Shops that weld tanks, crane parts and machine beds have to turn heavy work so that each seam lies flat. Turning it by crane ties up the crane and is dangerous. They need a floor-standing welding positioner: a powered table that both tilts the work and turns it.

The work comes on the shops' own fixture plates, 1,500 mm across. Each is centred by a 100 mm pin and held by six M20 bolts, 60° apart, at a radius between 500 and 620 mm. The machine stands on a bare floor among spatter, slag and grinding dust, at 5 to 35 °C. The load must stay put if power fails, and an emergency stop must be at the operator's hand.

The maker is a steel fabrication and machining shop. There is no money for patterns or dies, and its boring mill travels 2.5 m.

| Target | Value |
| --- | --- |
| Payload | 5,000 kg |
| Its centre of gravity | 300 mm above the table on its axis, or 200 mm off the axis and up to 150 mm above the table |
| Tilt | level to 135°, within 150 s |
| Rotation | endless, 0.05 to 0.7 rpm |
| Table height when level | at most 1,850 mm |
| Floor to table rim at 90° | at least 600 mm |
| Floor space, table level, cables aside | 2.5 x 2.1 m, no anchors |
| Own mass | at most 4,000 kg |
| Welding return current | 700 A at 35 % |
| Supply | 400 V, three phases, 16 A; 5.5 kW connected |
| Duty | 30 tilts out and back a day, 250 days a year, 10 years |
| Electrical standard | EN 60204-1 |
| Volume | 40 a year |
| Cost to make | €25,000 |

---

**What five tonnes asks of two axes**

The payload weighs 49 kN. Held 200 mm off centre with the table upright, it asks 49 x 0.2 = 9.8 kN m of the rotation. The tilt moment depends on how far the table lies above the tilt axis, so that comes first.

**The table above the axis, the walls inside its rim**

With the table's face on the tilt axis, the lever would be only 300 mm. But the side walls would then have to stand outside a 1,500 mm disc, each about 135 mm further out than now. The machine would grow from 1,892 to 2,162 mm wide and miss the floor space. So the table lies over the pivots, its face 220 mm above the axis. The lever becomes 520 mm and the moment 49.05 x 0.52 = 25.5 kN m. The cradle's own weight and friction raise that to an estimated 27.8 kN m.

A counterweight could help, but cancelling half the payload's moment 600 mm below the axis takes 12,750 / (9.81 x 0.6) = 2,170 kg. That breaks the mass limit.

The axis stands 1,440 mm high. The level face is then at 1,660 mm, and the rim clears the floor by 1,440 - 750 = 690 mm at 90°.

**Tilting by half a gear wheel**

A hydraulic cylinder loses most of its lever over 135°: 67.5° either side of its best position leaves 38 %. A gear keeps its lever. I use a 60 mm thick sector, half of a module 6 wheel of 224 teeth, with a 22-tooth pinion cut on its shaft. The pinion meets the sector about 27° from one end when level and 17° from the other at full tilt, so half a wheel is enough.

Two sectors on a through shaft would share the load, but at 90° the rotation motor hangs exactly where that shaft would run. One sector on the drive side also saves money, and the box-shaped cradle carries the torque across.

The pinion needs 27,800 x 22 / 224 = 2,730 N m. A bought double worm reducer, 750 to 1, gives 3,050. The 3 kW motor gives 20 N m x 7,636 x 0.25 efficiency = 38 kN m at the axis, so the reducer sets the 30 kN m rating. At 1,430 rpm the tilt runs at 0.187 rpm and takes 120 s. It has one fixed speed, which saves an inverter. The worm locks itself, and the motor has a spring brake.

The teeth carry 27.8 / 0.675 = 41 kN along the pitch line, or 44 kN square to their flanks. The pinion therefore runs between a flanged bearing unit, which takes about 33 kN, and the reducer's hub. Both wheels are quenched and tempered 42CrMo4. The pinion's teeth, which mesh nearly four times in each tilt, are also induction hardened.

Where the pinion meets the sector, a hand could be drawn in. The plate that carries the bearing unit stands on two ribs on the drive wall. Ribs just long enough to carry it would end 57 mm from the sector's teeth; these reach to within 6 mm, and so form a fixed guard with the plate and the wall. A 6 mm cover closes its rear, but for a 20 mm slit through which slag is raked out. Two strips leave 5 mm on either side of the sector, and a screwed ring closes the wall's hole round the shaft. No finger reaches the mesh through the gaps that are left: the slit lies 134 mm from the pinion, and EN ISO 13857 asks 120.

**Turning, with the drive hung below**

Turning 9.8 kN m at 0.7 rpm takes 720 W at the table. Through worms like the tilt's that would mean a 2.9 kW motor and more than the 5.5 kW allowed. A two-stage cycloidal reducer, 391 to 1, manages with 1.5 kW. Its 2,000 N m, times 112 / 19 at the slewing ring's teeth and less losses, gives 11.3 kN m.

The pinion is overhung and pushes with about 36 kN, so the reducer is ordered with a heavy-duty output for 50 kN. Reducer and motor are 832 mm long in line. They swing between the walls, and near full tilt the motor rises through a notch in the top deck.

**Pedestal, legs and pivots**

At 135° the table's underside slopes at 45°, so the cheeks slope with it and clear it by 18 mm. Welded stops stand 1° beyond each end of the travel; at the forward one 10 mm remain.

The near pivot takes half the weight of load, cradle and table plus most of the tooth force, about 70 kN. On an 85 mm pin in a bronze bush that is 70,000 / (85 x 63) = 13 MPa, which suits slow, greased running. The near block locates the cradle endwise; the far one floats.

With the load out at 90° and on the table's axis, each front foot carries about 28.5 kN, 1.3 m ahead of the wall: 37 kN m in each leg. The 160 x 90 x 12.5 box section in S355 sees about 183 MPa, or about 210 in one leg if the load lies 200 mm off to its side. An 8 mm wall would see about 260. Yield is 355 MPa. The load lies at most 520 mm ahead of the axis and the feet reach 900, so the machine stands without anchors.

**A table with nothing below it**

Plain slots would leave bolt heads hanging under the table, where those near the slots' inner ends would strike the gear guard, which reaches 488 mm from the centre. The 50 mm S355 faceplate therefore has six T-slots. Two drain holes let slag out of each, outside the guard.

Welding current must not pass through bearings. Four 200 A brushes run on a copper ring under the table and feed an insulated bus bar. A 185 mm² lead takes the current to a socket in the rear wall.

**Forty a year from plate**

Castings need patterns, so the frame and cradle are laser-cut plate, box section and sawn bar, welded. Accuracy comes afterwards. Pillow seats and reducer pads are faced in the welded pedestal, which at 2.2 m fits the boring mill. The cradle's ring seat, reducer seat and bosses are machined after welding too. The sector is flame-cut, milled and hobbed. Motors, reducers, slewing ring, bearing unit and switchgear are bought.

**Cables, controls and stops**

The two rotation motor cables hang in a loop with 1,800 mm free between points never more than 1,060 mm apart. The return lead has 1,400 mm free.

The controls sit in a sealed cabinet in the pedestal. Its 100 W leave through about 1.4 m² of wall at roughly 15 K, so it reaches 50 °C in a 35 °C shop. A hand remote carries the speed knob, both direction switches and a stop button; a second stop is on the rear wall. Either one drops the main contactor, which closes both brakes. Two limit switches end the tilt.

**Putting it together and looking after it**

The pinion shaft goes in through the drive wall, and its guard ring is screwed on after it. The cradle, with its pillow blocks already on, is lowered on to dowelled seats. The tilt reducer slides on to the shaft, and once the backlash is set, it and the bearing unit are dowelled. The table follows, guided by two studs, then the rotation drive from below. Grease nipples serve both pivots, the slewing ring's raceway and its teeth.

**Check against the brief**

- Payload: not shown yet. Tilt needs an estimated 27.8 of 30 kN m, and rotation with friction an estimated 10.65 of 11.3 kN m. Both margins are thin, so own weight, friction and losses must be worked out before release, and a larger reducer chosen if they run over. The slewing ring and bearing unit are to be confirmed with their suppliers, and the machine tested under load.
- Fixture plates: met; 100 H8 bore, and T-slots that grip M20 bolts from 480 to 640 mm, for the 500 to 620 asked.
- Tilt: met, 135° in 120 s of 150.
- Rotation: endless turning and 0.7 rpm met, the latter at 57 Hz; smooth running at 0.05 rpm to be tested.
- Heights: met, 1,660 mm for at most 1,850 and 690 mm for at least 600.
- Floor space: met, 2,217 x 1,892 mm of 2,500 x 2,100, unanchored.
- Mass: met on an estimate of 3,200 kg of 4,000.
- Return current: 800 A of brushes for 700 A; heating to be tested.
- Supply: 16 A met, with 6.3 + 3.5 A for the motors and 3 A for the rest. Power is estimated at 5.5 kW, right at the limit; the rated inputs are to be added up, then measured.
- Duty: 150,000 loads on a sector tooth. The sector isn't surface hardened and should last some 200,000, not for ever; to be tested. Fatigue of the welds in legs and cradle is still to be worked out.
- Power failure: worm and brakes hold the load, the brakes alone with 32 x 7,636 = 244 kN m in tilt and 16 x 2,305 = 37 kN m in rotation; to be tested.
- Emergency stop at the operator's hand: met, on the remote.
- EN 60204-1: not met yet. The stop buttons lack a yellow ground, which must be added; the rest is to be tested.
- Dust and temperature: to be tested. The switchgear must be rated for 50 °C plus the braking resistor's heat.
- Volume: no patterns or dies, but 40 a year isn't shown; welding and machining hours must allow a machine every 250 / 40 = 6 days.
- Cost: not costed; parts and hours must be priced before release. The single half sector, the fixed tilt speed and the welded frame serve it.

Three trade-offs and one open hazard remain. The tilt teeth run open and greased, so slag can reach them. The hazard is that a finger can still be pinched where they run in under the guard's edges. They move at 13 mm/s there, and only while the tilt switch is held, but a trip edge wired into the stop circuit must be added. The rotation mesh can't be adjusted and relies on machined seats. There are no encoders, so angles between the ends are set by eye.

design.py (build123d, millimetres) builds the pieces and their assembly, and ends with product, the parts list, where each made piece names the folder of its shop programs. Its other words: bodies: what moves as one, the first standing still; joins: how the copies of a body hold; joints: a tree, each at 0 in the pose drawn; couples: gears, screws, belts and cables; followers: pushed along until they touch; cables: drawn only; order: each copy with the way it comes from, and how far; show: about six seconds of the product at work; carries: the load of its use; yearly: how many are made in a year; spec: the ratings, loads, sizes and flows of such a product; drives: what moves each axis; tools: tool points with their payload; tolerances: datums, sizes and fits that matter, by piece. Part 1 of 4:

FILE: design.py
"""Welding positioner, 5000 kg: a pedestal on two legs tilts a cradle, on which a 1500 mm faceplate turns."""

import math
from collections import namedtuple

from build123d import *


# Main sizes; x runs along the legs, y along the tilt axis
PIVOT_Z = 1440
FACE_RISE = 220
TILT_RANGE = 135
PAYLOAD_KG = 5000
PLATE = 25  # walls, cradle, pads and eyes
EDGE_BREAK = 0.5  # at 45 degrees, on the cut edges of the pieces that are too large to tumble

# Base
LEG_W, LEG_H, LEG_WALL, LEG_R = 90, 160, 12.5, 16
LEG_Y, LEG_TIP, REAR = 630, 895, -1295
LEG_Z, LEG_TOP = PLATE + LEG_H / 2, PLATE + LEG_H
NOSE_DROP, NOSE_ANGLE, NOSE_R = 100, 30, 8
NOSE_X = LEG_TIP - NOSE_DROP / math.tan(math.radians(NOSE_ANGLE))
CAP_T, CAP_LAND = 5, 4
CAP_W = LEG_W - 2 * CAP_LAND
NOSE_TANGENT = NOSE_R * math.tan(math.radians(90 - NOSE_ANGLE) / 2)
CAP_SLOPE = NOSE_DROP / math.sin(math.radians(NOSE_ANGLE)) - NOSE_TANGENT - CAP_LAND
CAP_TIP = LEG_H - NOSE_DROP - NOSE_TANGENT - CAP_LAND
VENT_D = 6
CROSS_L = 2 * LEG_Y - LEG_W
FOOT_L, FOOT_W, BASE_W = 160, 155, 1480
FOOT_X = (820, -1215)
FOOT_Y = (BASE_W - FOOT_W) / 2
LEVELLER_AT, LEVELLER_L = (5, -45), 80  # they only jack the empty machine: the pads are then packed, and carry it
ANCHOR_AT, ANCHOR_D = (-45, -45), 26  # it stands free, with the rated load inside its pads at any tilt; the holes take M24 anchors where a site asks for them
MID_PAD_L, MID_PAD_W, MID_PAD_X, MID_PAD_Y = 150, 110, -545, 640

# Pedestal
WALL_Y = 650  # outer faces
INNER_Y = WALL_Y - PLATE
WALL_FRONT, KNEE_Z, WALL_TOP = -475, 748, 1455
SEAT_L, SEAT_W, SEAT_T, SEAT_ANGLE = 300, 70, 30, 45
FACE_STOCK = 5
FLAT_L, FLAT_W, FLAT_T, FLAT_START = 640, 40, 20, 45
SKIN_T = 10  # front wall and top deck
FRONT_X, FRONT_TOP, FRONT_POST = -492, 650, 58
CROSS_X = (115, FRONT_X - LEG_W / 2, REAR + LEG_W / 2)
DECK_FRONT = -700
DECK_NOTCH = (-915, 30, 330)  # the rotation motor swings through: its rear edge and its sides
TOP_COVER_AT, TOP_COVER_L, TOP_COVER_W, TOP_COVER_T, TOP_COVER_LAP = (-1030, -210), 440, 320, 6, 30
BACK_T, BACK_X = 6, -1277  # rear wall and its inner face
EYE_R, EYE_HOLE, EYE_OUT, EYE_UP, EYE_DOWN = 58, 60, 64, 35, 125
EYE_AT = ((-112, 1285), (-1142, 1475))
CABLE_HOLE_AT, CABLE_HOLE_D = (-905, 858), 60  # behind the reducer

# Pivots
BLOCK_H, BLOCK_R, BLOCK_FOOT, BLOCK_FILLET = 90, 85, 35, 10
BLOCK_W = 69.5
BLOCK_Y, BLOCK_MID = WALL_Y - BLOCK_W, BLOCK_W - SEAT_W / 2  # the inner faces, and from there to the seat's middle
BLOCK_BOLT_X, BLOCK_SPOT_D, BLOCK_SPOT, NIPPLE_SPOT_D, NIPPLE_TAP = 120, 40, 1, 14, 12
DOWEL_D, DOWEL_L, DOWEL_SET, DOWEL_DEEP = 20, 40, 15, 27  # driven into one piece, and located in the other
SETTING_DOWEL_D = 12  # reamed through the bearing unit and the reducer's brackets once the tilt gears' backlash is set
PIN_D, PIN_PLAY, PIN_FIT = 85, 0.18, 0.03  # pressing the bush in takes 0.07 of the play
PIN_FLANGE_D, PIN_FLANGE_T, PIN_BOLTS, RELIEF_W, RELIEF_D = 136, 15, 112, 3, 84
BUSH_D, BUSH_PRESS, BUSH_L, BUSH_FLANGE_D, BUSH_FLANGE_T = 100, 0.09, 68, 125, 3
GREASE_D, GREASE_GROOVE_W, GREASE_GROOVE_D = 5, 6, 88
BOSS_D, BOSS_L, BOSS_SPIGOT, BOSS_STOCK = 148, 105, 140, 3  # the stock is on the bore and both ends, until the cradle is welded
# The near block locates the cradle between its bush and a thrust washer; the far one takes up the weldments' tolerance
END_PLAY, FAR_PLAY, THRUST_T, THRUST_PLAY = 0.2, 2, 4, 0.3
BOSS_Y, BLOCK_OUT = BLOCK_Y - BUSH_FLANGE_T - END_PLAY, (0, FAR_PLAY - END_PLAY)  # the bosses' outer ends, and how far each block is set out
PIN_END_Y = WALL_Y + THRUST_T + END_PLAY
PIN_L = PIN_END_Y - BOSS_Y + BOSS_L
DISC_D, DISC_T, DISC_BOLTS = 150, 8, 44
PIN_TAP, BOSS_TAP, POST_TAP, SHAFT_TAP = 16, 24, 14, 18  # depths of blind threads
LEAD_IN, REAM_STOCK = 1, 0.4

# Limit switches, in a frame turned by SWITCH_ANGLE about the pivot
SWITCH_ANGLE = 20
SWITCH_AT = ((14, 17), (14, -46))
SWITCH_L, SWITCH_W, SWITCH_T, COVER_W, COVER_T = 62, 50, 16, 34, 12
SWITCH_HOLES = ((-22, -18), (8, -18))
PLUNGER_X, PLUNGER_D, PLUNGER_R, PLUNGER_GAP = 22, 7, 3, 1
SWITCH_TRIP = 2  # of 5 mm of travel: a switch opens part way up its cam's flank, just at the end of the tilt
CAM_D, CAM_H, CAM_LAND, CAM_SLOPE = 28, 5, 0.5, 30
CAM_OFFSET = 1.5  # its screw is off centre: turning the cam sets the end by 1.5 to 2 degrees either way
CAM_RUN = 1 / math.tan(math.radians(CAM_SLOPE))
CAM_TOP_D = CAM_D - 2 * (CAM_H - CAM_LAND) * CAM_RUN
CAM_REACH = (CAM_D + PLUNGER_D) / 2 - PLUNGER_R * (1 - math.tan(math.radians(CAM_SLOPE / 2))) - (PLUNGER_GAP + SWITCH_TRIP - CAM_LAND) * CAM_RUN
BRACKET_T, BRACKET_GAP = 4, 20
KEY_HOLE_AT, KEY_HOLE_D = (39, -14), 8  # between the switches, to set the inner cam
BRACKET_POSTS = ((-80, -72), (80, -72))  # on the pillow block

# Hard stops, on the far side; at the forward one the faceplate's rim is still 10 clear of the cheeks
STOP_R, STOP_ANGLE, STOP_OVER = 450, 150, 1
STOP_L, STOP_T, STOP_OUT, LUG_OUT = 80, 60, 70, 65

# Cradle, from the pivot
CRADLE_L, CRADLE_Y, CRADLE_TOP, CRADLE_BOTTOM = 1150, 515, 104, -245
CRADLE_IN = CRADLE_Y - PLATE
WEB_T, WEB_BOTTOM, END_X = 20, -122, 560
END_NOTCH = (315, 455)
RIB_X = 110

# Open gears
MODULE, HOB_R, BACKLASH = 6, 1.2, 0.25  # the backlash comes off each wheel's teeth
SECTOR_TEETH, TILT_TEETH, TILT_SHIFT = 224, 22, 0.5
SECTOR_T, SECTOR_WEB, SECTOR_RIM_R, SECTOR_DROP, SECTOR_HUB_R = 60, 55, 628, 9, 82  # its straight edge ends in the bottom of a tooth space
SECTOR_HOLE_D, SECTOR_HOLE_R, SECTOR_POCKET = 125, 475, 40
SECTOR_HOLES, SECTOR_POCKETS = (55, 90, 125), (20, 160)
SECTOR_PITCH, SECTOR_ROWS = 110, (-65, -178)
SECTOR_SCREWS = [(s * (k * SECTOR_PITCH - 5), z) for s in (1, -1) for z, ks in zip(SECTOR_ROWS, ((1, 2, 3, 4, 5), (1, 2, 3, 5))) for k in ks]
SECTOR_DOWELS = ((-160, -122), (-545, -122))
SECTOR_BORE_D, SECTOR_BORE, SECTOR_STOCK = 26, 18, 3
SHAFT_ANGLE = 152.5  # from the legs' direction, downward
TILT_CENTRES = MODULE * ((SECTOR_TEETH + TILT_TEETH) / 2 + TILT_SHIFT)
SHAFT_X = TILT_CENTRES * math.cos(math.radians(SHAFT_ANGLE))
SHAFT_Z = PIVOT_Z - TILT_CENTRES * math.sin(math.radians(SHAFT_ANGLE))

# Tilt shaft, with its pinion cut on it
SHAFT_D, SHAFT_FIT, SHAFT_OUT_Y, COLLAR_D = 80, 0.03, 1008, 98
SHAFT_HOLE_D, BEARER_HOLE_D, SHAFT_CHAMFER, SHAFT_RELIEF_D = 160, 110, 2, 79
PINION_W = 66
PINION_Y = CRADLE_Y - (PINION_W - SECTOR_T) / 2  # inner face
KEY_W, KEY_H, KEY_L, KEY_SEAT, KEY_WAY = 22, 14, 200, 9, 5.4  # DIN 6885 A
BEARER_Y, BEARER_L, BEARER_H, BEARER_RIB_L = 480, 270, 360, 242  # the ribs end 6 from the sector's teeth, and guard the mesh
MESH_GAP, MESH_SLIT, MESH_COVER_SET = 5, 20, 10  # beside the sector, under the cover for slag, and from the bearer's rear edge to the cover
MESH_COVER_L = BEARER_H - 2 * WEB_T - MESH_SLIT
RIM_BAR_X, RIM_BAR_W = 84, INNER_Y - CRADLE_Y - SECTOR_T - MESH_GAP
RIM_STRIP_W, RIM_STRIP_T = 8, CRADLE_Y - BEARER_Y - PLATE - MESH_GAP
SHAFT_GUARD_D, SHAFT_GUARD_BORE, SHAFT_GUARD_BOLTS = 210, 108, 185
UNIT_SIDE, UNIT_BOLTS, UNIT_FLANGE, UNIT_H, UNIT_RING_D, UNIT_RING = 208, 165, 22, 58, 104, (4, 87)  # UCF216
UNIT_DOWELS = ((88, -50), (-88, 50))
BEARER_REACH = UNIT_SIDE / 2  # toward the pivot, clear of the cradle's corners
SHAFT_IN_Y = BEARER_Y - UNIT_RING[1] + 1
SHAFT_L = SHAFT_OUT_Y - SHAFT_IN_Y
COLLAR_AT, PINION_AT = BEARER_Y - UNIT_RING[0] - SHAFT_IN_Y, PINION_Y - SHAFT_IN_Y
RETAINER_D, RETAINER_T, RETAINER_BOLTS = 96, 8, 30

# Double worm reducer, about its output axis; z points away from the wall
REDUCER_Y, REDUCER_L, REDUCER_W, REDUCER_TOP, REDUCER_BOTTOM = 845, 365, 190, 240, -270
MAIN_CENTRES, MAIN_RATIO, FIRST_CENTRES, FIRST_RATIO = 175, 50, 100, 15
WHEEL_R, WORM_R, FIRST_WHEEL_R, FIRST_WORM_R = 139.5, 35, 75.5, 24
HUB_D, HUB_HALF, HUB_GAP = 105, 140, 6  # the bearing unit alone locates the shaft, and the hub floats on it
COLLAR_END = REDUCER_Y - HUB_HALF - HUB_GAP - SHAFT_IN_Y
LID_D, LID_SEAT, LID_T, LID_BOLTS, LID_SPIGOT = 350, 108, 14, 364, 300
FIRST_X, FIRST_L, FIRST_H, FIRST_BACK, FIRST_FRONT = -328, 172, 260, -100, 155
FIRST_TOP = 172  # the motor's face, above the main worm
FOOT_BOLT_X = 140
FOOT_BOLTS = [(x, z) for x in (-FOOT_BOLT_X, FOOT_BOLT_X) for z in (-50, 40)]
ANGLE_A, ANGLE_B, ANGLE_T, ANGLE_L, ANGLE_BOLT_Z = 200, 100, 15, 330, 54  # EN 10056-1
PAD_W, PAD_T = 90, 50
BRACKET_FEET = [(x, REDUCER_Y - WALL_Y - PAD_T + z) for x, z in FOOT_BOLTS]
KEY_AT = REDUCER_Y - SHAFT_IN_Y

# IEC B5 brake motors
Motor = namedtuple("Motor", "flange bolts screw hole spigot shaft shaft_l key key_h body fins cowl length box box_out")
TILT_MOTOR = Motor(250, 215, 12, 14.5, 180, 28, 60, 8, 3, 208, 68, 268, 447, (120, 132), 172)
TURN_MOTOR = Motor(200, 165, 10, 12, 130, 24, 50, 8, 3, 186, 62, 240, 393, (105, 165), 142)
MOTOR_FLANGE_T = 15

# Slewing ring and rotation drive, from the pivot
TABLE_D, TABLE_T, TABLE_BORE = 1500, 50, 100  # the bore is H8
SLOTS, SLOT_FROM, SLOT_TO, WINDOW_D = 6, 470, 690, 52  # a bolt's head goes in by the window at the outer end
SLOT_W, TEE_W, TEE_H, SLOT_DEEP = 22, 38, 16, 38  # T-slots to DIN 650 for M20 bolts to DIN 787, so that nothing stands out below
DRAIN_D, DRAIN_FROM = 20, 510  # two holes let slag out of each slot, outside the gear guard
CIRCLES, CIRCLE_DEEP = range(150, 750, 100), 1  # centring circles, vees of 90 degrees
TABLE_UNDER = FACE_RISE - TABLE_T
RING_TEETH, RING_SHIFT, RING_TIP_D, TURN_TEETH = 112, 0.5, 688.8, 19  # the ring is JB/T 2300 size 012.25.560
RING_H, RING_STEP, RING_FACE, RING_BORE, RING_OUTER_D, RING_TRACK, RING_GAP, BALL_D = 80, 10, 60, 458, 662, 560, 0.5, 25
RING_BOLTS, OUTER_BOLTS, INNER_BOLTS, RING_TAP, RING_COUNTERBORE = 20, 626, 494, 32, 16
REGISTER, REGISTER_PLAY = 4, 0.1  # the deck centres the inner ring, and the outer ring the faceplate
RING_SEAT = TABLE_UNDER + REGISTER - RING_H
DECK_TOP = RING_SEAT + REGISTER
DECK_UNDER = DECK_TOP - PLATE
ACCESS_AT, ACCESS_D = (-OUTER_BOLTS / 2, 0), 30  # the faceplate's screws are checked through the deck as the table is turned
PORT_COUNT, PORT_ACCESS_D = 2, 22  # the raceway's grease nipples stand between the inner ring's screws, and the gun comes up through the deck
GUARD_R, GUARD_NOSE_R, GUARD_T, GUARD_H = 352, 86, 6, 65
GUARD_PORT_ANGLE = 90
TURN_ANGLE, TURN_CENTRES = 27, MODULE * ((RING_TEETH + TURN_TEETH) / 2 + RING_SHIFT)
CYCLO_RATIO = 23 * 17
CYCLO_L, CYCLO_FLANGE_D, CYCLO_FLANGE_T, CYCLO_BOLTS, CYCLO_SPIGOT, CYCLO_D, CYCLO_FIRST_D = 439, 280, 18, 252, 160, 228, 160
CYCLO_SPOT_D, CYCLO_SPOT = CYCLO_FLANGE_D + 4, 2  # the flange's seat under the deck, faced parallel to the ring's in the welded cradle
CYCLO_SEAT = DECK_UNDER + CYCLO_SPOT
SPLINES, SPLINE_D, SPLINE_TIP_D, SPLINE_W, SPLINE_PLAY = 8, 56, 65, 10, 0.05  # ISO 14, centred on the bore
CYCLO_BEARING_W, CYCLO_BEARING_SEAT = 27.25, (-160, -10)  # two tapered roller bearings 30215 carry the overhung pinion
CYCLO_SHOULDER, TURN_PINION_L, TURN_PINION_W, TURN_PINION_HUB_D, TOOTH_LEAD = 5, 80, 60, 96, 2

# Welding return, 700 A: both brush holders stand on a bus bar, which comes out downward with them
CONTACT_D, CONTACT_BORE, CONTACT_T, CONTACT_BOLTS = 410, 250, 8, 380
HOLDER_Y, HOLDER_L, HOLDER_W, HOLDER_H, HOLDER_FLOOR, HOLDER_TAP = 150, 114, 40, 90, 52, 18
HOLDER_SCREW_X, HOLDER_GAP, HANGERS = 14, 7, ((0, -86), (0, 86))
BRUSH_D, BRUSH_X, BRUSH_PLAY = 30, 35, 0.2
PIGTAIL_HOLE, PIGTAIL_TURN = 17, 50  # a pigtail and its lug pass through the spring and the floor, and go under a holder's screw
SPRING_D, SPRING_WIRE, SPRING_COILS, SPRING_L, SPRING_FREE = 26, 2, 3, 18, 30
INSULATOR_T, INSULATOR_RIM, SLEEVE_D, SLEEVE_FLANGE_D = 5, 6, 20, 36
BAR_L, BAR_W, BAR_T, BAR_MIDDLE, BAR_BORE = 350, 50, 8, (170, 210), 110  # it passes round the centre bore
BAR_TOP = DECK_UNDER - INSULATOR_T
BRUSH_FLOOR = BAR_TOP + HOLDER_FLOOR
BRUSH_L = TABLE_UNDER + REGISTER - CONTACT_T - BRUSH_FLOOR - SPRING_L
STUD_AT, STUD_HOLE_D, STUD_TURN = (-58, -80), 36, 120  # the lead's stud, the room for its head in the deck, and how its lug is turned
LEAD_D, RETURN_AT, RETURN_HOLE = 25, (200, 1150), 40.5  # the lead ends at a socket in the rear wall
LEAD_CLIP_AT = (-128, WEB_BOTTOM + 10)  # on the rear rib's front face: the lead leaves the level cradle straight down, and so points at its socket in mid tilt
LEAD_SAG = ((-565, -155, 900), (-980, -190, 1065))  # 1400 of it hang free, and bend on 3.5 diameters or more at any tilt
Lug = namedtuple("Lug", "hole width thick reach tube bore barrel")
EARTH_LUG, PIGTAIL_LUG, RETURN_LUG = Lug(6.4, 10, 1.7, 18, 5.5, 3.8, 8), Lug(8.4, 14, 2, 27, 9, 7, 13), Lug(13, 37, 7, 32, 25.5, 19, 60)

# Control cabinet in the foot of the pedestal: welded shut and sealed, its 100 W leave through the walls at 15 K
CABINET_W, CABINET_H, CABINET_D, CABINET_Z, SHEET_T, CABINET_LAND = 600, 760, 200, 640, 3, 6
PANEL_W, PANEL_H, PANEL_T, PANEL_Z, PANEL_GAP = 520, 480, 4, 620, 8
PANEL_SCREWS = [(x, y) for x in (-240, 240) for y in (-220, 220)]
HATCH_W, HATCH_H, HATCH_LAP = 540, 500, 30
HATCH_SCREWS = [(u * (HATCH_W + HATCH_LAP) / 6, v * (HATCH_H + HATCH_LAP) / 6) for u in (-3, -1, 1, 3) for v in (-3, -1, 1, 3) if 3 in (abs(u), abs(v))]
GASKET_T, GASKET_SET = 3, 2
MAINS_AT, PEDAL_AT = (-200, 300), (200, 300)
GLANDS_Z, GLAND_DEPTH, GLAND_HOLE = range(330, 581, 50), 120, 20.5
ISOLATOR_AT, RESET_AT, REAR_STOP_AT, OPERATOR_HOLE = (-170, 960), (-80, 960), (0, 960), 22.3  # IEC 60947-5-1 panel holes
OPERATOR_NOTCH = (3.2, 25.9)
HATCH_EARTH_AT, FRAME_EARTH_Z = (-120, -40), 700
RAIL_L, RAIL_AT, RAIL_SCREWS = 370, ((-62, 130), (0, -170)), (-160, 160)
INVERTER_AT, INVERTER, INVERTER_HOLES = (180, 110), (100, 180, 150), ((-38, 98), (38, 98), (-38, -98), (38, -98))
CARD_AT, CARD_L, CARD_W, CARD_T, CARD_LIFT = (-40, -25), 160, 100, 1.6, 10
CARD_EDGE, CARD_CLAMP = 43, 9  # the rows of screw terminals: from the middle, and the height of their clamps
CARD_TERMINALS = {"contactors": (-10, 1), "supply": (56, 1), "safety": (-54, -1), "remote": (-25, -1), "limits": (4, -1), "foot": (24, -1), "inverter": (50, -1)}
CARD_HOLES = [(x, hand * y) for x, y in ((-74, 44), (13, 32), (74, 44)) for hand in (-1, 1)]
# Switchgear on the rails: width, height, depth, rail, place along it
SWITCHGEAR = {"Circuit breaker": (54, 85, 72, 0, -150), "Brake breaker": (18, 85, 72, 0, -111), "Main contactor": (45, 78, 90, 0, -76), "Motor protection switch": (45, 90, 92, 0, -28),
              "Reversing contactor": (90, 78, 90, 0, 42), "Power supply": (40, 124, 112, 0, 112),
              "Safety relay": (22.5, 98, 114, 1, -168), "Phase relay": (22.5, 90, 90, 1, -142), "Load relay": (45, 90, 100, 1, -104), "Terminal row": (240, 50, 46, 1, 50)}
# Braking resistor, outside the cabinet on the inner face of the drive wall: an off-centre load gives back up to 400 W for half of each turn
RESISTOR_AT, RESISTOR, RESISTOR_TAB, RESISTOR_TAP = (-850, 420), (265, 60, 30), 2, 12
RESISTOR_HOLES = ((-123, 0), (123, 0))

# Hand remote, about the middle of its face
REMOTE_L, REMOTE_H, REMOTE_POST_L, REMOTE_SHEET, REMOTE_FACE_T, REMOTE_SEAL_W = 200, 116, 80, 1.5, 2, 6
REMOTE_D = REMOTE_POST_L + REMOTE_SHEET
REMOTE_CASE_D = REMOTE_D - GASKET_SET
REMOTE_X, REMOTE_Y = -600, 878
REMOTE_POSTS = [(x, y) for x in (-88, 88) for y in (-46, 46)]
DISPLAY_AT, DISPLAY_CUT = (-55, 0), (30, 76)
KNOB_AT, STOP_AT, TOGGLES_AT = (-12, -28), (34, -26), ((46, 38), (46, 8))
REMOTE_GLAND = (-10, 45)  # above the middle, behind the face

# Cable clips and ties
CHEEK_CLIP_AT, CHEEK_CLIP_TURN, CLIP_TAP = (-222, 1402), -30, 12
LOOP_CLIP_AT = ((-300, 634), (-230, 634))  # behind the front wall
LOOP_D, LOOP_PITCH, TIE_W, TIE_T, TIE_BITE = 12, 13, 5, 1.3, 0.3  # the rotation motor's two cables are tied together at each point of their loop
LOOP = ((462, 50, 567), (344, 33, 384), (187, -2, 250), (18, -65, 213), (-150, -110, 250), (-262, -225, 440), (-365, -272, 590))

PITCH = {3: 0.5, 4: 0.7, 5: 0.8, 6: 1, 8: 1.25, 10: 1.5, 12: 1.75, 16: 2, 20: 2.5}  # ISO 261 coarse
CLEAR = {3: 3.4, 4: 4.5, 5: 5.5, 6: 6.6, 8: 9, 10: 11, 12: 13.5, 16: 17.5, 20: 22}  # ISO 273 medium
SINK = 2.24  # ISO 10642 heads, in diameters
UP, DOWN = (Align.CENTER, Align.CENTER, Align.MIN), (Align.CENTER, Align.CENTER, Align.MAX)
FLIP = Rot(180, 0, 0)


def polar(radius, angle):
    return radius * math.cos(math.radians(angle)), radius * math.sin(math.radians(angle))


def turned(point, angle):
    x, y = polar(1, angle)
    return point[0] * x - point[1] * y, point[0] * y + point[1] * x


def circle_of(diameter, count, start=0, centre=(0, 0)):
    return [(centre[0] + x, centre[1] + y) for x, y in (polar(diameter / 2, start + 360 * k / count) for k in range(count))]


def on_cheek(along, out):
    """The x and z of a point that lies along the slanted seat, and out from the pivot."""
    x, z = turned((along, out), -SEAT_ANGLE)
    return x, PIVOT_Z + z


def cam_place(plunger, tilt, way):
    """Radius and angle on the disc of the cam that trips this plunger at this tilt."""
    radius = math.hypot(*plunger)
    return radius, tilt + math.degrees(math.atan2(plunger[1], plunger[0]) + way * 2 * math.asin(CAM_REACH / 2 / radius))


CHEEK_TIP = on_cheek(SEAT_L / 2, -BLOCK_H - SEAT_T)
CHEEK_TOP_X = -(BLOCK_H + SEAT_T) / math.sin(math.radians(SEAT_ANGLE)) - (WALL_TOP - PIVOT_Z)
CHEEK_ANGLE = math.degrees(math.atan2(CHEEK_TIP[1] - KNEE_Z, CHEEK_TIP[0] - WALL_FRONT))
TURN_AT = polar(TURN_CENTRES, TURN_ANGLE)
CYCLO_SCREWS = circle_of(CYCLO_BOLTS, 8, TURN_ANGLE + 22.5, TURN_AT)
PLUNGERS_AT = [turned((x + PLUNGER_X, y), SWITCH_ANGLE) for x, y in SWITCH_AT]
CAMS = [cam_place(PLUNGERS_AT[0], 0, -1), cam_place(PLUNGERS_AT[1], TILT_RANGE, 1)]
CAM_SCREWS = [polar(radius + CAM_OFFSET, angle) for radius, angle in CAMS]
HOLDERS = [(0, -HOLDER_Y), (0, HOLDER_Y)]
HOLDER_SCREWS = [(-HOLDER_SCREW_X, 0), (HOLDER_SCREW_X, 0)]
BAR_SCREWS = [(x, y) for _, y in HOLDERS for x, _ in HOLDER_SCREWS]
SWITCH_SCREWS = [turned((x + u, y + v), SWITCH_ANGLE) for x, y in SWITCH_AT for u, v in SWITCH_HOLES]
PIN_SCREWS, DISC_SCREWS, RETAINER_SCREWS = circle_of(PIN_BOLTS, 4, 45), circle_of(DISC_BOLTS, 2, 90), circle_of(RETAINER_BOLTS, 2, 90)
UNIT_SCREWS, CONTACT_SCREWS = circle_of(UNIT_BOLTS * math.sqrt(2), 4, 45), circle_of(CONTACT_BOLTS, SLOTS)
INNER_SCREWS, OUTER_SCREWS = circle_of(INNER_BOLTS, RING_BOLTS), circle_of(OUTER_BOLTS, RING_BOLTS)
GUIDE_STUDS = INNER_SCREWS[::RING_BOLTS // 2]  # two studs find their holes in the deck first, and clock the inner ring
RING_PORTS = circle_of(INNER_BOLTS, PORT_COUNT, -180 / RING_BOLTS)
GUARD_PORT = Rot(0, 0, GUARD_PORT_ANGLE - TURN_ANGLE) * Pos(GUARD_R + GUARD_T, 0, RING_H / 2 - REGISTER) * Rot(0, 90, 0)
GUARD_ANGLE = math.degrees(math.acos((GUARD_R - GUARD_NOSE_R) / TURN_CENTRES))  # where the straight sides meet the arcs
TOP_COVER_SCREWS = [(u * (TOP_COVER_L - TOP_COVER_LAP) / 2, v * (TOP_COVER_W - TOP_COVER_LAP) / 2) for u in (-1, 0, 1) for v in (-1, 1)]
TOP_DECK_SCREWS = [(TOP_COVER_AT[0] + x, TOP_COVER_AT[1] + y) for x, y in TOP_COVER_SCREWS]
RESISTOR_SCREWS = [(RESISTOR_AT[0] + x, RESISTOR_AT[1] + y) for x, y in RESISTOR_HOLES]
POSTS_AT = [turned(post, -SEAT_ANGLE) for post in BRACKET_POSTS]
SHAFT_GUARD_SCREWS = circle_of(SHAFT_GUARD_BOLTS, 4, 45, (SHAFT_X, SHAFT_Z))


def break_edges(plate, windows=False):
    """Chamfers a plate's outline on both faces, and its windows too if a hand goes through them."""
    chamfer([edge for face in plate.faces().filter_by(Axis.Z) for edge in (face if windows else face.outer_wire()).edges()], EDGE_BREAK)


def through(points, d):
    """Holes of diameter d along z, through all."""
    with Locations(*points):
        Hole(d / 2)


def drill_depth(d, depth):
    """How deep the core hole of a blind thread goes."""
    return depth + 3 * PITCH[d]


def blind(places, d, depth):
    """Drilled holes, with the drill's point, that go in along -z of each place."""
    with Locations(*places):
        Cylinder(d / 2, depth, align=DOWN, mode=Mode.SUBTRACT)
        with Locations(Pos(0, 0, -depth) * FLIP):
            Cone(d / 2, 0, 0.3 * d, align=UP, mode=Mode.SUBTRACT)


def tapped(places, d, depth):
    """Blind threads that go in along -z of each place."""
    blind(places, d - PITCH[d], drill_depth(d, depth))
    with Locations(*places):
        Cylinder(d / 2, depth, align=DOWN, mode=Mode.SUBTRACT)


def dowel_holes(places, depth, d=DOWEL_D):
    """Reamed blind holes for the ISO 2338 dowels."""
    blind(places, d - REAM_STOCK, depth)
    with Locations(*places):
        Cylinder(d / 2, depth, align=DOWN, mode=Mode.SUBTRACT)


def sunk(places, d):
    """Through holes for ISO 10642 screws that go in along -z of each place."""
    with Locations(*places):
        CounterSinkHole(CLEAR[d] / 2, SINK * d / 2, 20, counter_sink_angle=90)


def spin(*outline, axis=Axis.Z, mode=Mode.ADD):
    """Revolves an outline of (radius, place along the axis)."""
    frame = Plane(axis.position, x_dir=Plane(axis.position, z_dir=axis.direction).x_dir, z_dir=axis.direction)
    section = Face(Wire.make_polygon([frame.from_local_coords((r, 0, z)) for r, z in outline]))
    revolve(section, axis, mode=mode)


def involute_gear(teeth, shift=0, tip_d=None):
    """The outline of a 20 degree spur gear, with a tooth on the x axis and the root fillets that the hob leaves."""
    pitch, deep, slope = MODULE * teeth / 2, (1.25 - shift) * MODULE, math.tan(math.radians(20))
    base, tip, root = pitch * math.cos(math.radians(20)), tip_d / 2 if tip_d else tip_radius(teeth, shift), pitch - deep
    thick = (math.pi / 2 + 2 * shift * slope) * MODULE - BACKLASH

    def roll(radius):
        angle = math.acos(min(1, base / radius))
        return math.tan(angle) - angle

    def on_flank(radius):
        return radius, thick / 2 / pitch + roll(pitch) - roll(radius)

    def on_fillet(share):
        run = share * (deep - HOB_R) / slope
        out = 1 + HOB_R / math.hypot(run, deep - HOB_R)
        low = pitch - (deep - HOB_R) * out
        return math.hypot(low, run * out), (thick / 2 + deep * slope + HOB_R * math.tan(math.radians(35)) + run) / pitch - math.atan(run * out / low)

    def place(point, tooth, hand):
        return Vector(*polar(point[0], 360 * tooth / teeth + hand * math.degrees(point[1])))

    form = on_fillet(1)[0]
    shares, radii = ((0, 0.2), (form, pitch, tip)) if teeth > 100 else ((0, 0.15, 0.4, 0.7), (form, (form + pitch) / 2, pitch, (pitch + tip) / 2, tip))
    side_points = [*map(on_fillet, shares), *map(on_flank, radii)]
    edges = []
    for k in range(teeth):
        for hand in (-1, 1):
            edges += [Edge.make_three_point_arc(*(place(p, k, hand) for p in side_points[i:i + 3])) for i in range(0, len(side_points) - 1, 2)]
        edges.append(Edge.make_three_point_arc(place(side_points[-1], k, -1), polar(tip, 360 * k / teeth), place(side_points[-1], k, 1)))
        edges.append(Edge.make_three_point_arc(place(side_points[0], k, 1), polar(root, 360 * (k + 0.5) / teeth), place(side_points[0], k + 1, -1)))
    return Face(Wire.combine(edges)[0])


def tip_radius(teeth, shift=0):
    return MODULE * (teeth / 2 + 1 + shift)


def mesh_angle(wheel, pinion, toward):
    """How far a pinion is turned to mesh with a wheel that has a tooth on its x axis."""
    return (toward + 180 - 180 / pinion + toward * wheel / pinion) % (360 / pinion)


# ---------------------------------------------------------------- base and pedestal

def box_section():
    with BuildSketch() as section:
        RectangleRounded(LEG_W, LEG_H, LEG_R)
        RectangleRounded(LEG_W - 2 * LEG_WALL, LEG_H - 2 * LEG_WALL, LEG_R - LEG_WALL, mode=Mode.SUBTRACT)
    return section.sketch


def nose_outline():
    """The nose's cuts as seen from the side, drawn on past the leg."""
    with BuildSketch() as outline:
        Polygon((REAR - LEG_H, -LEG_H), (LEG_TIP, -LEG_H), (LEG_TIP, LEG_H / 2 - NOSE_DROP), (2 * NOSE_X - LEG_TIP, LEG_H / 2 + NOSE_DROP), (REAR - LEG_H, LEG_H), align=None)
        chamfer(outline.vertices().group_by(Axis.X)[-1].sort_by(Axis.Y)[-1], NOSE_TANGENT)  # clears the cap's bend
    return outline.sketch


def make_leg():
    with BuildPart() as leg:
        extrude(Plane.XZ * nose_outline(), LEG_W / 2, both=True)
        chamfer(leg.edges().filter_by(Plane.XZ), EDGE_BREAK)
        extrude(Plane.YZ.offset(REAR) * box_section(), LEG_TIP - REAR, mode=Mode.INTERSECT)
        chamfer(leg.faces().sort_by(Axis.X)[0].outer_wire().edges(), EDGE_BREAK)
    return leg.part


def make_nose_cap():
    """The sloping part lies on z = 0, and the bend begins at x = 0."""
    bend = 90 - NOSE_ANGLE
    with BuildPart() as cap:
        with Locations((-CAP_SLOPE / 2, 0, 0)):
            Box(CAP_SLOPE, CAP_W, CAP_T, align=UP)
        revolve(cap.faces().sort_by(Axis.X)[-1], Axis((0, 0, -NOSE_R), (0, 1, 0)), bend)
        with Locations(Pos(0, 0, -NOSE_R) * Rot(0, bend, 0) * Pos(CAP_TIP / 2, 0, NOSE_R)):
            Box(CAP_TIP, CAP_W, CAP_T, align=UP)
    return cap.part


def make_tail_cap():
    with BuildPart() as cap:
        with BuildSketch():
            RectangleRounded(CAP_W, LEG_H - 2 * CAP_LAND, LEG_R - CAP_LAND)
        extrude(amount=CAP_T)
        through([(0, -LEG_H / 3)], VENT_D)
    return cap.part


def make_cross_member():
    with BuildPart() as member:
        extrude(Plane.YZ * box_section(), CROSS_L / 2, both=True)
        chamfer([edge for end in member.faces().filter_by(Axis.X) for edge in end.outer_wire().edges()], EDGE_BREAK)
        with Locations((0, 0, -LEG_H / 2)):
            Hole(VENT_D / 2, 2 * LEG_WALL)
    return member.part


def make_foot_pad():
    with BuildPart() as pad:
        with BuildSketch():
            RectangleRounded(FOOT_L, FOOT_W, 6)
        extrude(amount=PLATE)
        through([LEVELLER_AT], 20)
        through([ANCHOR_AT], ANCHOR_D)
    return pad.part


def make_middle_pad():
    with BuildPart() as pad:
        with BuildSketch():
            RectangleRounded(MID_PAD_L, MID_PAD_W, 6)
        extrude(amount=PLATE)
    return pad.part


def wall_outline():
    with BuildSketch() as outline:
        Polygon((REAR, LEG_TOP), (WALL_FRONT, LEG_TOP), (WALL_FRONT, KNEE_Z), CHEEK_TIP, (CHEEK_TOP_X, WALL_TOP), (REAR, WALL_TOP), align=None)
    return outline.sketch


def make_drive_wall():
    with BuildPart() as wall:
        extrude(wall_outline(), PLATE)
        break_edges(wall)
        through([(SHAFT_X, SHAFT_Z)], SHAFT_HOLE_D)
        through([CABLE_HOLE_AT], CABLE_HOLE_D)
        tapped([(*CHEEK_CLIP_AT, PLATE)], 5, CLIP_TAP)
        tapped([Pos(x, z) * FLIP for x, z in RESISTOR_SCREWS], 5, RESISTOR_TAP)
        tapped([(x, z, PLATE) for x, z in SHAFT_GUARD_SCREWS], 6, POST_TAP)
    return wall.part


def make_far_wall():
    with BuildPart() as wall:
        extrude(wall_outline(), PLATE)
        break_edges(wall)
    return wall.part


def make_cheek_flat():
    with BuildPart() as flat:
        Box(FLAT_L, FLAT_W, FLAT_T, align=UP)
    return flat.part


def make_pillow_seat():
    with BuildPart() as seat:
        Box(SEAT_L, SEAT_W, SEAT_T, align=DOWN)
        through([(-BLOCK_BOLT_X, 0), (BLOCK_BOLT_X, 0)], 20)
        dowel_holes([(0, 0, 0)], DOWEL_SET)
    return seat.part


def make_front_wall():
    with BuildPart() as wall:
        with BuildSketch():
            Polygon((-INNER_Y, LEG_TOP), (INNER_Y, LEG_TOP), (INNER_Y, KNEE_Z), (-INNER_Y, KNEE_Z), align=None)
            with Locations((0, LEG_Z)):
                Rectangle(CROSS_L, LEG_H)
            with Locations((0, KNEE_Z)):
                RectangleRounded(2 * (INNER_Y - FRONT_POST), 2 * (KNEE_Z - FRONT_TOP), 5, mode=Mode.SUBTRACT)
        extrude(amount=SKIN_T)
        break_edges(wall)
        through(LOOP_CLIP_AT, 5)
    return wall.part


def make_top_deck():
    rear, near, far = DECK_NOTCH
    with BuildPart() as deck:
        with BuildSketch():
            Polygon((REAR, -INNER_Y), (DECK_FRONT, -INNER_Y), (DECK_FRONT, INNER_Y), (REAR, INNER_Y), align=None)
            with Locations((DECK_FRONT, (near + far) / 2)):
                RectangleRounded(2 * (DECK_FRONT - rear), far - near, 30, mode=Mode.SUBTRACT)
            with Locations(TOP_COVER_AT):
                RectangleRounded(TOP_COVER_L - 2 * TOP_COVER_LAP, TOP_COVER_W - 2 * TOP_COVER_LAP, 30, mode=Mode.SUBTRACT)
        extrude(amount=SKIN_T)
        break_edges(deck, windows=True)
        through(TOP_DECK_SCREWS, 6)
    return deck.part


def make_top_cover():
    with BuildPart() as cover:
        with BuildSketch():
            RectangleRounded(TOP_COVER_L, TOP_COVER_W, 8)
        extrude(amount=TOP_COVER_T)
        break_edges(cover)
        through(TOP_COVER_SCREWS, CLEAR[6] + 0.4)
    return cover.part


def make_rear_wall():
    # with the cabinet's hatch
    with BuildPart() as wall:
        with BuildSketch():
            Polygon((-INNER_Y, LEG_TOP), (INNER_Y, LEG_TOP), (INNER_Y, WALL_TOP - SKIN_T), (-INNER_Y, WALL_TOP - SKIN_T), align=None)
            with Locations((0, PANEL_Z)):
                RectangleRounded(HATCH_W, HATCH_H, 8, mode=Mode.SUBTRACT)
            with Locations((ISOLATOR_AT[0], ISOLATOR_AT[1] + OPERATOR_NOTCH[1] / 4)):
                Rectangle(OPERATOR_NOTCH[0], OPERATOR_NOTCH[1] / 2, mode=Mode.SUBTRACT)
        extrude(amount=BACK_T)
        through([(x, PANEL_Z + y) for x, y in HATCH_SCREWS], 6)
        through([MAINS_AT, PEDAL_AT], 20)  # M20 x 1.5
        through([ISOLATOR_AT, RESET_AT, REAR_STOP_AT], OPERATOR_HOLE)
        through([RETURN_AT], RETURN_HOLE)
    return wall.part


def eye_tangent(height, hand):
    """Where the line from the welded edge touches the eye's rim."""
    away = math.hypot(EYE_OUT, height)
    angle = math.degrees(math.atan2(height, -EYE_OUT) - hand * math.acos(EYE_R / away))
    x, y = polar(EYE_R, angle)
    return EYE_OUT + x, y


def make_lifting_eye():
    """The edge that is welded to the wall lies on x = 0."""
    upper, lower = eye_tangent(EYE_UP, 1), eye_tangent(-EYE_DOWN, -1)
    with BuildPart() as eye:
        with BuildSketch():
            with BuildLine():
                Polyline(upper, (0, EYE_UP), (0, -EYE_DOWN), lower)
                ThreePointArc(lower, (EYE_OUT + EYE_R, 0), upper)
            make_face()
        extrude(amount=PLATE, dir=(0, 0, 1))
        through([(EYE_OUT, 0)], EYE_HOLE)
    return eye.part


def make_reducer_pad():
    """The bracket's heel lies on y = 0."""
    with BuildPart() as pad:
        Box(ANGLE_L, PAD_W, PAD_T, align=(Align.CENTER, Align.MIN, Align.MIN))
        through([(x, ANGLE_BOLT_Z) for x in (-FOOT_BOLT_X, FOOT_BOLT_X)], 20)
        dowel_holes([(0, ANGLE_BOLT_Z, PAD_T)], DOWEL_DEEP, SETTING_DOWEL_D)
    return pad.part


def angle_section():
    with BuildSketch() as section:
        Polygon((0, 0), (ANGLE_A, 0), (ANGLE_A, ANGLE_T), (ANGLE_T, ANGLE_T), (ANGLE_T, ANGLE_B), (0, ANGLE_B), align=None)
    return section.sketch


def make_reducer_bracket():
    """An angle: its long leg lies on z = 0 and on the reducer, its short leg on y = 0 and on the pad."""
    with BuildPart() as bracket:
        extrude(Plane.YZ * angle_section(), ANGLE_L / 2, both=True)
        chamfer(bracket.edges().filter_by(Plane.YZ), EDGE_BREAK)
        sunk([(x, y, ANGLE_T) for x, y in BRACKET_FEET], 12)
        with Locations(*(Pos(x, 0, ANGLE_BOLT_Z) * Rot(90, 0, 0) for x in (-FOOT_BOLT_X, FOOT_BOLT_X))):
            Hole(CLEAR[20] / 2, 2 * ANGLE_T)
        with Locations(Pos(0, 0, ANGLE_BOLT_Z) * Rot(90, 0, 0)):
            Hole(SETTING_DOWEL_D / 2, 2 * ANGLE_T)
    return bracket.part


def make_bearer_plate():
    # carries the inner bearing of the tilt shaft; its x axis points at the pivot
    with BuildPart() as plate:
        with BuildSketch():
            with Locations((BEARER_REACH - BEARER_L / 2, 0)):
                Rectangle(BEARER_L, BEARER_H)
        extrude(amount=PLATE)
        through([(0, 0)], BEARER_HOLE_D)
        through(UNIT_SCREWS, 20)
        through(UNIT_DOWELS, SETTING_DOWEL_D)
    return plate.part


def make_bearer_rib():
    # ties the bearer plate to the wall
    with BuildPart() as rib:
        Box(BEARER_RIB_L, INNER_Y - BEARER_Y - PLATE, WEB_T, align=UP)
    return rib.part


def make_mesh_cover():
    # closes the rear of the box round the tilt pinion
    with BuildPart() as cover:
        Box(MESH_COVER_L, INNER_Y - BEARER_Y - PLATE, GUARD_T, align=UP)
    return cover.part


def make_rim_bar():
    # fills the gap between the drive wall and the sector
    with BuildPart() as bar:
        Box(BEARER_H, RIM_BAR_W, GUARD_T, align=UP)
    return bar.part


def make_rim_strip():
    # fills the gap between the bearer plate and the sector
    with BuildPart() as strip:
        Box(RIM_STRIP_W, BEARER_H, RIM_STRIP_T, align=UP)
    return strip.part


def make_shaft_guard():
    # closes the drive wall's hole round the tilt shaft
    with BuildPart() as guard:
        Cylinder(SHAFT_GUARD_D / 2, GUARD_T, align=UP)
        through([(0, 0)], SHAFT_GUARD_BORE)
        through(circle_of(SHAFT_GUARD_BOLTS, 4, 45), CLEAR[6])
    return guard.part


def make_stop_block():
    with BuildPart() as block:
        Box(STOP_L, STOP_T, STOP_OUT, align=UP)
    return block.part


def make_stop_lug():
    with BuildPart() as lug:
        Box(STOP_L, STOP_T, LUG_OUT, align=UP)
    return lug.part


# ---------------------------------------------------------------- pivots

def block_outline(stock=0):
    with BuildSketch() as outline:
        Circle(BLOCK_R)
        with Locations((0, -BLOCK_H - stock)):
            Rectangle(2 * BLOCK_R, BLOCK_H + stock, align=(Align.CENTER, Align.MIN))
            Rectangle(SEAT_L, BLOCK_FOOT + stock, align=(Align.CENTER, Align.MIN))
        fillet([v for v in outline.vertices() if abs(abs(v.X) - BLOCK_R) + abs(v.Y + BLOCK_H - BLOCK_FOOT) < 0.1], BLOCK_FILLET)
    return outline.sketch


def make_pillow_block():
    """The face toward the cradle lies on z = 0."""
    upright = Rot(-90, 0, 0)
    feet = [Pos(x, BLOCK_FOOT - BLOCK_H, BLOCK_MID) * upright for x in (-BLOCK_BOLT_X, BLOCK_BOLT_X)]
    with BuildPart() as block:
        extrude(block_outline(), BLOCK_W)
        break_edges(block)
        through([(0, 0)], BUSH_D)
        chamfer([e for e in block.edges().filter_by(GeomType.CIRCLE).group_by(Axis.Z)[0] if abs(e.radius - BUSH_D / 2) < 0.1], LEAD_IN)
        with Locations(*feet):
            CounterBoreHole(CLEAR[20] / 2, BLOCK_SPOT_D / 2, BLOCK_SPOT, 2 * BLOCK_FOOT)
        dowel_holes([Pos(0, -BLOCK_H, BLOCK_MID) * Rot(90, 0, 0)], DOWEL_DEEP)
        with Locations(Pos(0, BLOCK_R, BLOCK_MID) * upright):
            Cylinder(NIPPLE_SPOT_D / 2, BLOCK_SPOT, align=DOWN, mode=Mode.SUBTRACT)
            Cylinder(3, NIPPLE_TAP, align=DOWN, mode=Mode.SUBTRACT)  # M6 for the grease nipple
            Cylinder(GREASE_D / 2, BLOCK_R, align=DOWN, mode=Mode.SUBTRACT)
        tapped([(*post, BLOCK_W) for post in BRACKET_POSTS], 6, POST_TAP)
    return block.part


BUSH_OUTLINE = [(PIN_D / 2 + LEAD_IN, -BUSH_FLANGE_T), (BUSH_FLANGE_D / 2, -BUSH_FLANGE_T), (BUSH_FLANGE_D / 2, 0), ((BUSH_D + BUSH_PRESS) / 2, 0),
                ((BUSH_D + BUSH_PRESS) / 2, BUSH_L - LEAD_IN), ((BUSH_D + BUSH_PRESS) / 2 - LEAD_IN, BUSH_L), (PIN_D / 2 + LEAD_IN, BUSH_L), (PIN_D / 2, BUSH_L - LEAD_IN), (PIN_D / 2, LEAD_IN - BUSH_FLANGE_T)]


def make_pivot_bush():
    with BuildPart() as bush:
        spin(*BUSH_OUTLINE)
        with Locations((0, 0, BLOCK_MID)):
            Cylinder(GREASE_GROOVE_D / 2, GREASE_GROOVE_W, mode=Mode.SUBTRACT)
            Cylinder(GREASE_D / 2, BUSH_D, rotation=(-90, 0, 0), align=UP, mode=Mode.SUBTRACT)
    return bush.part


def make_thrust_washer():
    # takes the cam disc's thrust, and is ground to give the cradle its end play
    with BuildPart() as washer:
        Cylinder(BUSH_FLANGE_D / 2, THRUST_T, align=UP)
        through([(0, 0)], PIN_D + THRUST_PLAY)
    return washer.part


def make_trunnion_pin():
    """The flange seats on z = 0; the pin fits the boss, and runs in the bush beyond it."""
    fit, run = (PIN_D - PIN_FIT) / 2, (PIN_D - PIN_PLAY) / 2
    with BuildPart() as pin:
        spin((0, -PIN_FLANGE_T), (PIN_FLANGE_D / 2, -PIN_FLANGE_T), (PIN_FLANGE_D / 2, 0), (RELIEF_D / 2, 0), (RELIEF_D / 2, RELIEF_W), (fit, RELIEF_W),
             (fit, BOSS_L), (run, BOSS_L), (run, PIN_L - LEAD_IN), (run - LEAD_IN, PIN_L), (0, PIN_L))
        through(PIN_SCREWS, CLEAR[12])
        tapped([(x, y, PIN_L) for x, y in DISC_SCREWS], 8, PIN_TAP)
    return pin.part


BOSS_SHOULDER = CRADLE_Y - BOSS_Y + BOSS_L


def make_trunnion_boss():
    """The end inside the cradle lies on z = 0; the shoulder seats on the side plate."""
    bore = PIN_D / 2
    with BuildPart() as boss:
        spin((bore + LEAD_IN, 0), (BOSS_SPIGOT / 2, 0), (BOSS_SPIGOT / 2, BOSS_SHOULDER), (BOSS_D / 2, BOSS_SHOULDER), (BOSS_D / 2, BOSS_L), (bore + LEAD_IN, BOSS_L), (bore, BOSS_L - LEAD_IN), (bore, LEAD_IN))
        tapped([Pos(x, y) * FLIP for x, y in PIN_SCREWS], 12, BOSS_TAP)
    return boss.part


def make_cam_disc():
    with BuildPart() as disc:
        Cylinder(DISC_D / 2, DISC_T, align=UP)
        sunk([(x, y, DISC_T) for x, y in DISC_SCREWS], 8)
        through(CAM_SCREWS, 4)
    return disc.part


def make_end_disc():
    # keeps the far pillow block on its pin while the cradle is lifted
    with BuildPart() as disc:
        Cylinder(DISC_D / 2, DISC_T, align=UP)
        sunk([(x, y, DISC_T) for x, y in DISC_SCREWS], 8)
    return disc.part


def make_cam():
    with BuildPart() as cam:
        spin((0, 0), (CAM_D / 2, 0), (CAM_D / 2, CAM_LAND), (CAM_TOP_D / 2, CAM_H), (0, CAM_H))
        sunk([(CAM_OFFSET, 0, CAM_H)], 4)
    return cam.part


def make_switch_bracket():
    (ax, ay), (bx, by) = SWITCH_AT
    corners = [turned(p, SWITCH_ANGLE) for p in ((bx + SWITCH_L / 2 + 4, by - SWITCH_W / 2), (ax + SWITCH_L / 2 + 4, ay + SWITCH_W / 2), (ax - SWITCH_L / 2 - 6, ay + SWITCH_W / 2))]
    feet = [turned((x + s * 12, y + v), -SEAT_ANGLE) for (x, y), s, rows in zip(BRACKET_POSTS, (-1, 1), ((10, -12), (-12, 10))) for v in rows]
    with BuildPart() as bracket:
        with BuildSketch() as outline:
            Polygon(*corners, *feet, align=None)
            fillet(outline.vertices(), 4)
        extrude(amount=BRACKET_T)
        through(POSTS_AT, CLEAR[6])
        through(PLUNGERS_AT, PLUNGER_D + 3)
        through(SWITCH_SCREWS, 4)
        through([turned(KEY_HOLE_AT, SWITCH_ANGLE)], KEY_HOLE_D)
    return bracket.part


# ---------------------------------------------------------------- cradle

def cradle_side():
    with BuildSketch() as side_plate:
        with Locations((0, (CRADLE_TOP + CRADLE_BOTTOM) / 2)):
            Rectangle(CRADLE_L, CRADLE_TOP - CRADLE_BOTTOM)
        Circle(BOSS_SPIGOT / 2, mode=Mode.SUBTRACT)
    return side_plate.sketch


def make_sector_side():
    with BuildPart() as plate:
        extrude(cradle_side(), PLATE)
        break_edges(plate)
        through(SECTOR_SCREWS, 16)
        dowel_holes([(x, y, PLATE) for x, y in SECTOR_DOWELS], DOWEL_SET)
    return plate.part


def make_far_side():
    with BuildPart() as plate:
        extrude(cradle_side(), PLATE)
        break_edges(plate)
    return plate.part


def make_cradle_end():
    top, foot = END_NOTCH
    with BuildPart() as plate:
        with BuildSketch():
            with BuildLine():
                Polyline((0, WEB_BOTTOM), (top, WEB_BOTTOM), (foot, CRADLE_BOTTOM), (CRADLE_IN, CRADLE_BOTTOM), (CRADLE_IN, DECK_UNDER), (0, DECK_UNDER))
                mirror(about=Plane.YZ)
            make_face()
        extrude(amount=WEB_T, dir=(0, 0, 1))
        break_edges(plate)
    return plate.part


def make_cradle_rib():
    with BuildPart() as rib:
        with Locations((0, (DECK_UNDER + WEB_BOTTOM) / 2)):
            Box(2 * CRADLE_IN, DECK_UNDER - WEB_BOTTOM, WEB_T, align=UP)
        tapped([(*LEAD_CLIP_AT, WEB_T)], 5, CLIP_TAP)
    return rib.part


SEAT_OUTER_D, SEAT_INNER_D = RING_TRACK - 2 * RING_GAP + REGISTER_PLAY, RING_BORE - 8


def deck_outline():
    with BuildSketch() as outline:
        Rectangle(CRADLE_L, 2 * CRADLE_IN)
        Circle(TABLE_BORE / 2, mode=Mode.SUBTRACT)
        with Locations(*HOLDERS):
            RectangleRounded(HOLDER_L + 2 * HOLDER_GAP, HOLDER_W + 2 * HOLDER_GAP, HOLDER_GAP, mode=Mode.SUBTRACT)
        for at, d in ((STUD_AT, STUD_HOLE_D), (ACCESS_AT, ACCESS_D)):
            with Locations(at):
                Circle(d / 2, mode=Mode.SUBTRACT)
    return outline.sketch

def make_cradle_deck():
    inner, outer, floor = SEAT_INNER_D / 2, SEAT_OUTER_D / 2, PLATE - REGISTER
    with BuildPart() as deck:
        extrude(deck_outline(), PLATE)
        break_edges(deck)
        spin((inner, floor), (outer, floor), (outer, PLATE - LEAD_IN), (outer + LEAD_IN, PLATE), (inner, PLATE), mode=Mode.SUBTRACT)
        with Locations(TURN_AT):
            Cylinder(CYCLO_SPOT_D / 2, CYCLO_SPOT, align=UP, mode=Mode.SUBTRACT)
        through([TURN_AT], CYCLO_SPIGOT)
        through(INNER_SCREWS, CLEAR[16])
        through(RING_PORTS, PORT_ACCESS_D)
        through([*CYCLO_SCREWS, *HANGERS], 12)
    return deck.part


def make_gear_guard():
    """The pinion lies on the x axis."""
    with BuildPart() as guard:
        for out, mode in ((GUARD_T, Mode.ADD), (0, Mode.SUBTRACT)):
            (x, y), (u, v) = polar(GUARD_R + out, GUARD_ANGLE), polar(GUARD_NOSE_R + out, GUARD_ANGLE)
            with BuildSketch():
                with BuildLine():
                    ThreePointArc((x, y), (-GUARD_R - out, 0), (x, -y))
                    Line((x, -y), (TURN_CENTRES + u, -v))
                    ThreePointArc((TURN_CENTRES + u, -v), (TURN_CENTRES + GUARD_NOSE_R + out, 0), (TURN_CENTRES + u, v))
                    Line((TURN_CENTRES + u, v), (x, y))
                make_face()
            extrude(amount=GUARD_H, dir=(0, 0, 1), mode=mode)
        with Locations(GUARD_PORT):
            Cylinder(3, 2 * GUARD_T, align=DOWN, mode=Mode.SUBTRACT)  # M6 for the grease nipple
    return guard.part


def sector_blank():
    """What is left of a whole wheel: the half below the pivot, clear of the trunnion boss."""
    reach = tip_radius(SECTOR_TEETH) + SECTOR_STOCK
    with BuildSketch() as half:
        Circle(reach)
        with Locations((0, -SECTOR_DROP)):
            Rectangle(2 * reach, reach, align=(Align.CENTER, Align.MAX), mode=Mode.INTERSECT)
        Circle(SECTOR_HUB_R, mode=Mode.SUBTRACT)
        with Locations(*(polar(SECTOR_HOLE_R, -angle) for angle in SECTOR_HOLES)):
            Circle(SECTOR_HOLE_D / 2, mode=Mode.SUBTRACT)
    return half.sketch


def make_sector():
    """The face on the cradle lies on z = 0."""
    with BuildPart() as sector:
        extrude(involute_gear(SECTOR_TEETH), SECTOR_T, dir=(0, 0, 1))
        extrude(sector_blank(), SECTOR_T, mode=Mode.INTERSECT)
        with Locations((0, 0, SECTOR_WEB)):
            Cylinder(SECTOR_RIM_R, SECTOR_T, align=UP, mode=Mode.SUBTRACT)
        with Locations(*((*polar(SECTOR_HOLE_R, -angle), SECTOR_WEB) for angle in SECTOR_POCKETS)):
            Cylinder(SECTOR_HOLE_D / 2, SECTOR_POCKET, align=DOWN, mode=Mode.SUBTRACT)
        with Locations(*((x, y, SECTOR_WEB) for x, y in SECTOR_SCREWS)):
            Cylinder(SECTOR_BORE_D / 2, SECTOR_BORE, align=DOWN, mode=Mode.SUBTRACT)
        inner, *_, web, rim = sector.faces().filter_by(Axis.Z).group_by(Axis.Z)
        chamfer([*inner.edges(), *web.edges().sort_by(SortBy.LENGTH)[:-1], *rim.edges()], EDGE_BREAK)  # all but the rim's foot
        through(SECTOR_SCREWS, CLEAR[16])
        dowel_holes([Pos(x, y) * FLIP for x, y in SECTOR_DOWELS], DOWEL_DEEP)
    return sector.part


# ---------------------------------------------------------------- drives

def keyway(width, bore, depth, length):
    """A keyway right through a hub, toward its x axis."""
    Box(bore / 2 + depth, width, 2 * length, align=(Align.MIN, Align.CENTER, Align.CENTER), mode=Mode.SUBTRACT)


def make_tilt_shaft():
    """The inner end lies on z = 0."""
    r, relief = (SHAFT_D - SHAFT_FIT) / 2, SHAFT_RELIEF_D / 2
    with BuildPart() as shaft:
        spin((0, 0), (r - SHAFT_CHAMFER, 0), (r, SHAFT_CHAMFER), (r, COLLAR_AT - RELIEF_W), (relief, COLLAR_AT - RELIEF_W), (relief, COLLAR_AT), (COLLAR_D / 2, COLLAR_AT), (COLLAR_D / 2, COLLAR_END),
             (relief, COLLAR_END), (relief, COLLAR_END + RELIEF_W), (r, COLLAR_END + RELIEF_W), (r, SHAFT_L - SHAFT_CHAMFER), (r - SHAFT_CHAMFER, SHAFT_L), (0, SHAFT_L))
        extrude(Pos(0, 0, PINION_AT) * involute_gear(TILT_TEETH, TILT_SHIFT), PINION_W, dir=(0, 0, 1))
        with BuildSketch(Plane.YZ.offset(SHAFT_D / 2 - KEY_SEAT)):
            with Locations((0, KEY_AT)):
                SlotOverall(KEY_L, KEY_W, rotation=90)
        extrude(amount=KEY_SEAT, mode=Mode.SUBTRACT)
        tapped([Pos(x, y) * FLIP for x, y in RETAINER_SCREWS], 8, SHAFT_TAP)
    return shaft.part


def make_retainer():
    with BuildPart() as retainer:
        Cylinder(RETAINER_D / 2, RETAINER_T, align=UP)
        sunk([(x, y, RETAINER_T) for x, y in RETAINER_SCREWS], 8)
    return retainer.part


def make_rotation_pinion():
    """The hub's end lies on z = 0; the teeth have a lead at the end that enters the ring's."""
    tip, bore = tip_radius(TURN_TEETH), SPLINE_D / 2
    with BuildPart() as pinion:
        extrude(Pos(0, 0, TURN_PINION_L - TURN_PINION_W) * involute_gear(TURN_TEETH), TURN_PINION_W, dir=(0, 0, 1))
        Cylinder(TURN_PINION_HUB_D / 2, TURN_PINION_L, align=UP)
        spin((tip - TOOTH_LEAD, TURN_PINION_L), (tip + TOOTH_LEAD, TURN_PINION_L - 2 * TOOTH_LEAD), (tip + TOOTH_LEAD, TURN_PINION_L), mode=Mode.SUBTRACT)
        spin((0, 0), (bore + LEAD_IN, 0), (bore, LEAD_IN), (bore, TURN_PINION_L - LEAD_IN), (bore + LEAD_IN, TURN_PINION_L), (0, TURN_PINION_L), mode=Mode.SUBTRACT)
        with PolarLocations(0, SPLINES):
            Box(SPLINE_TIP_D / 2, SPLINE_W, TURN_PINION_L, align=(Align.MIN, Align.CENTER, Align.MIN), mode=Mode.SUBTRACT)
    return pinion.part


# ---------------------------------------------------------------- faceplate and welding return

TABLE_TAP, CONTACT_TAP = 29, 16
INNER_DRAINS, WINDOWS = circle_of(2 * DRAIN_FROM, SLOTS), circle_of(2 * SLOT_TO, SLOTS)
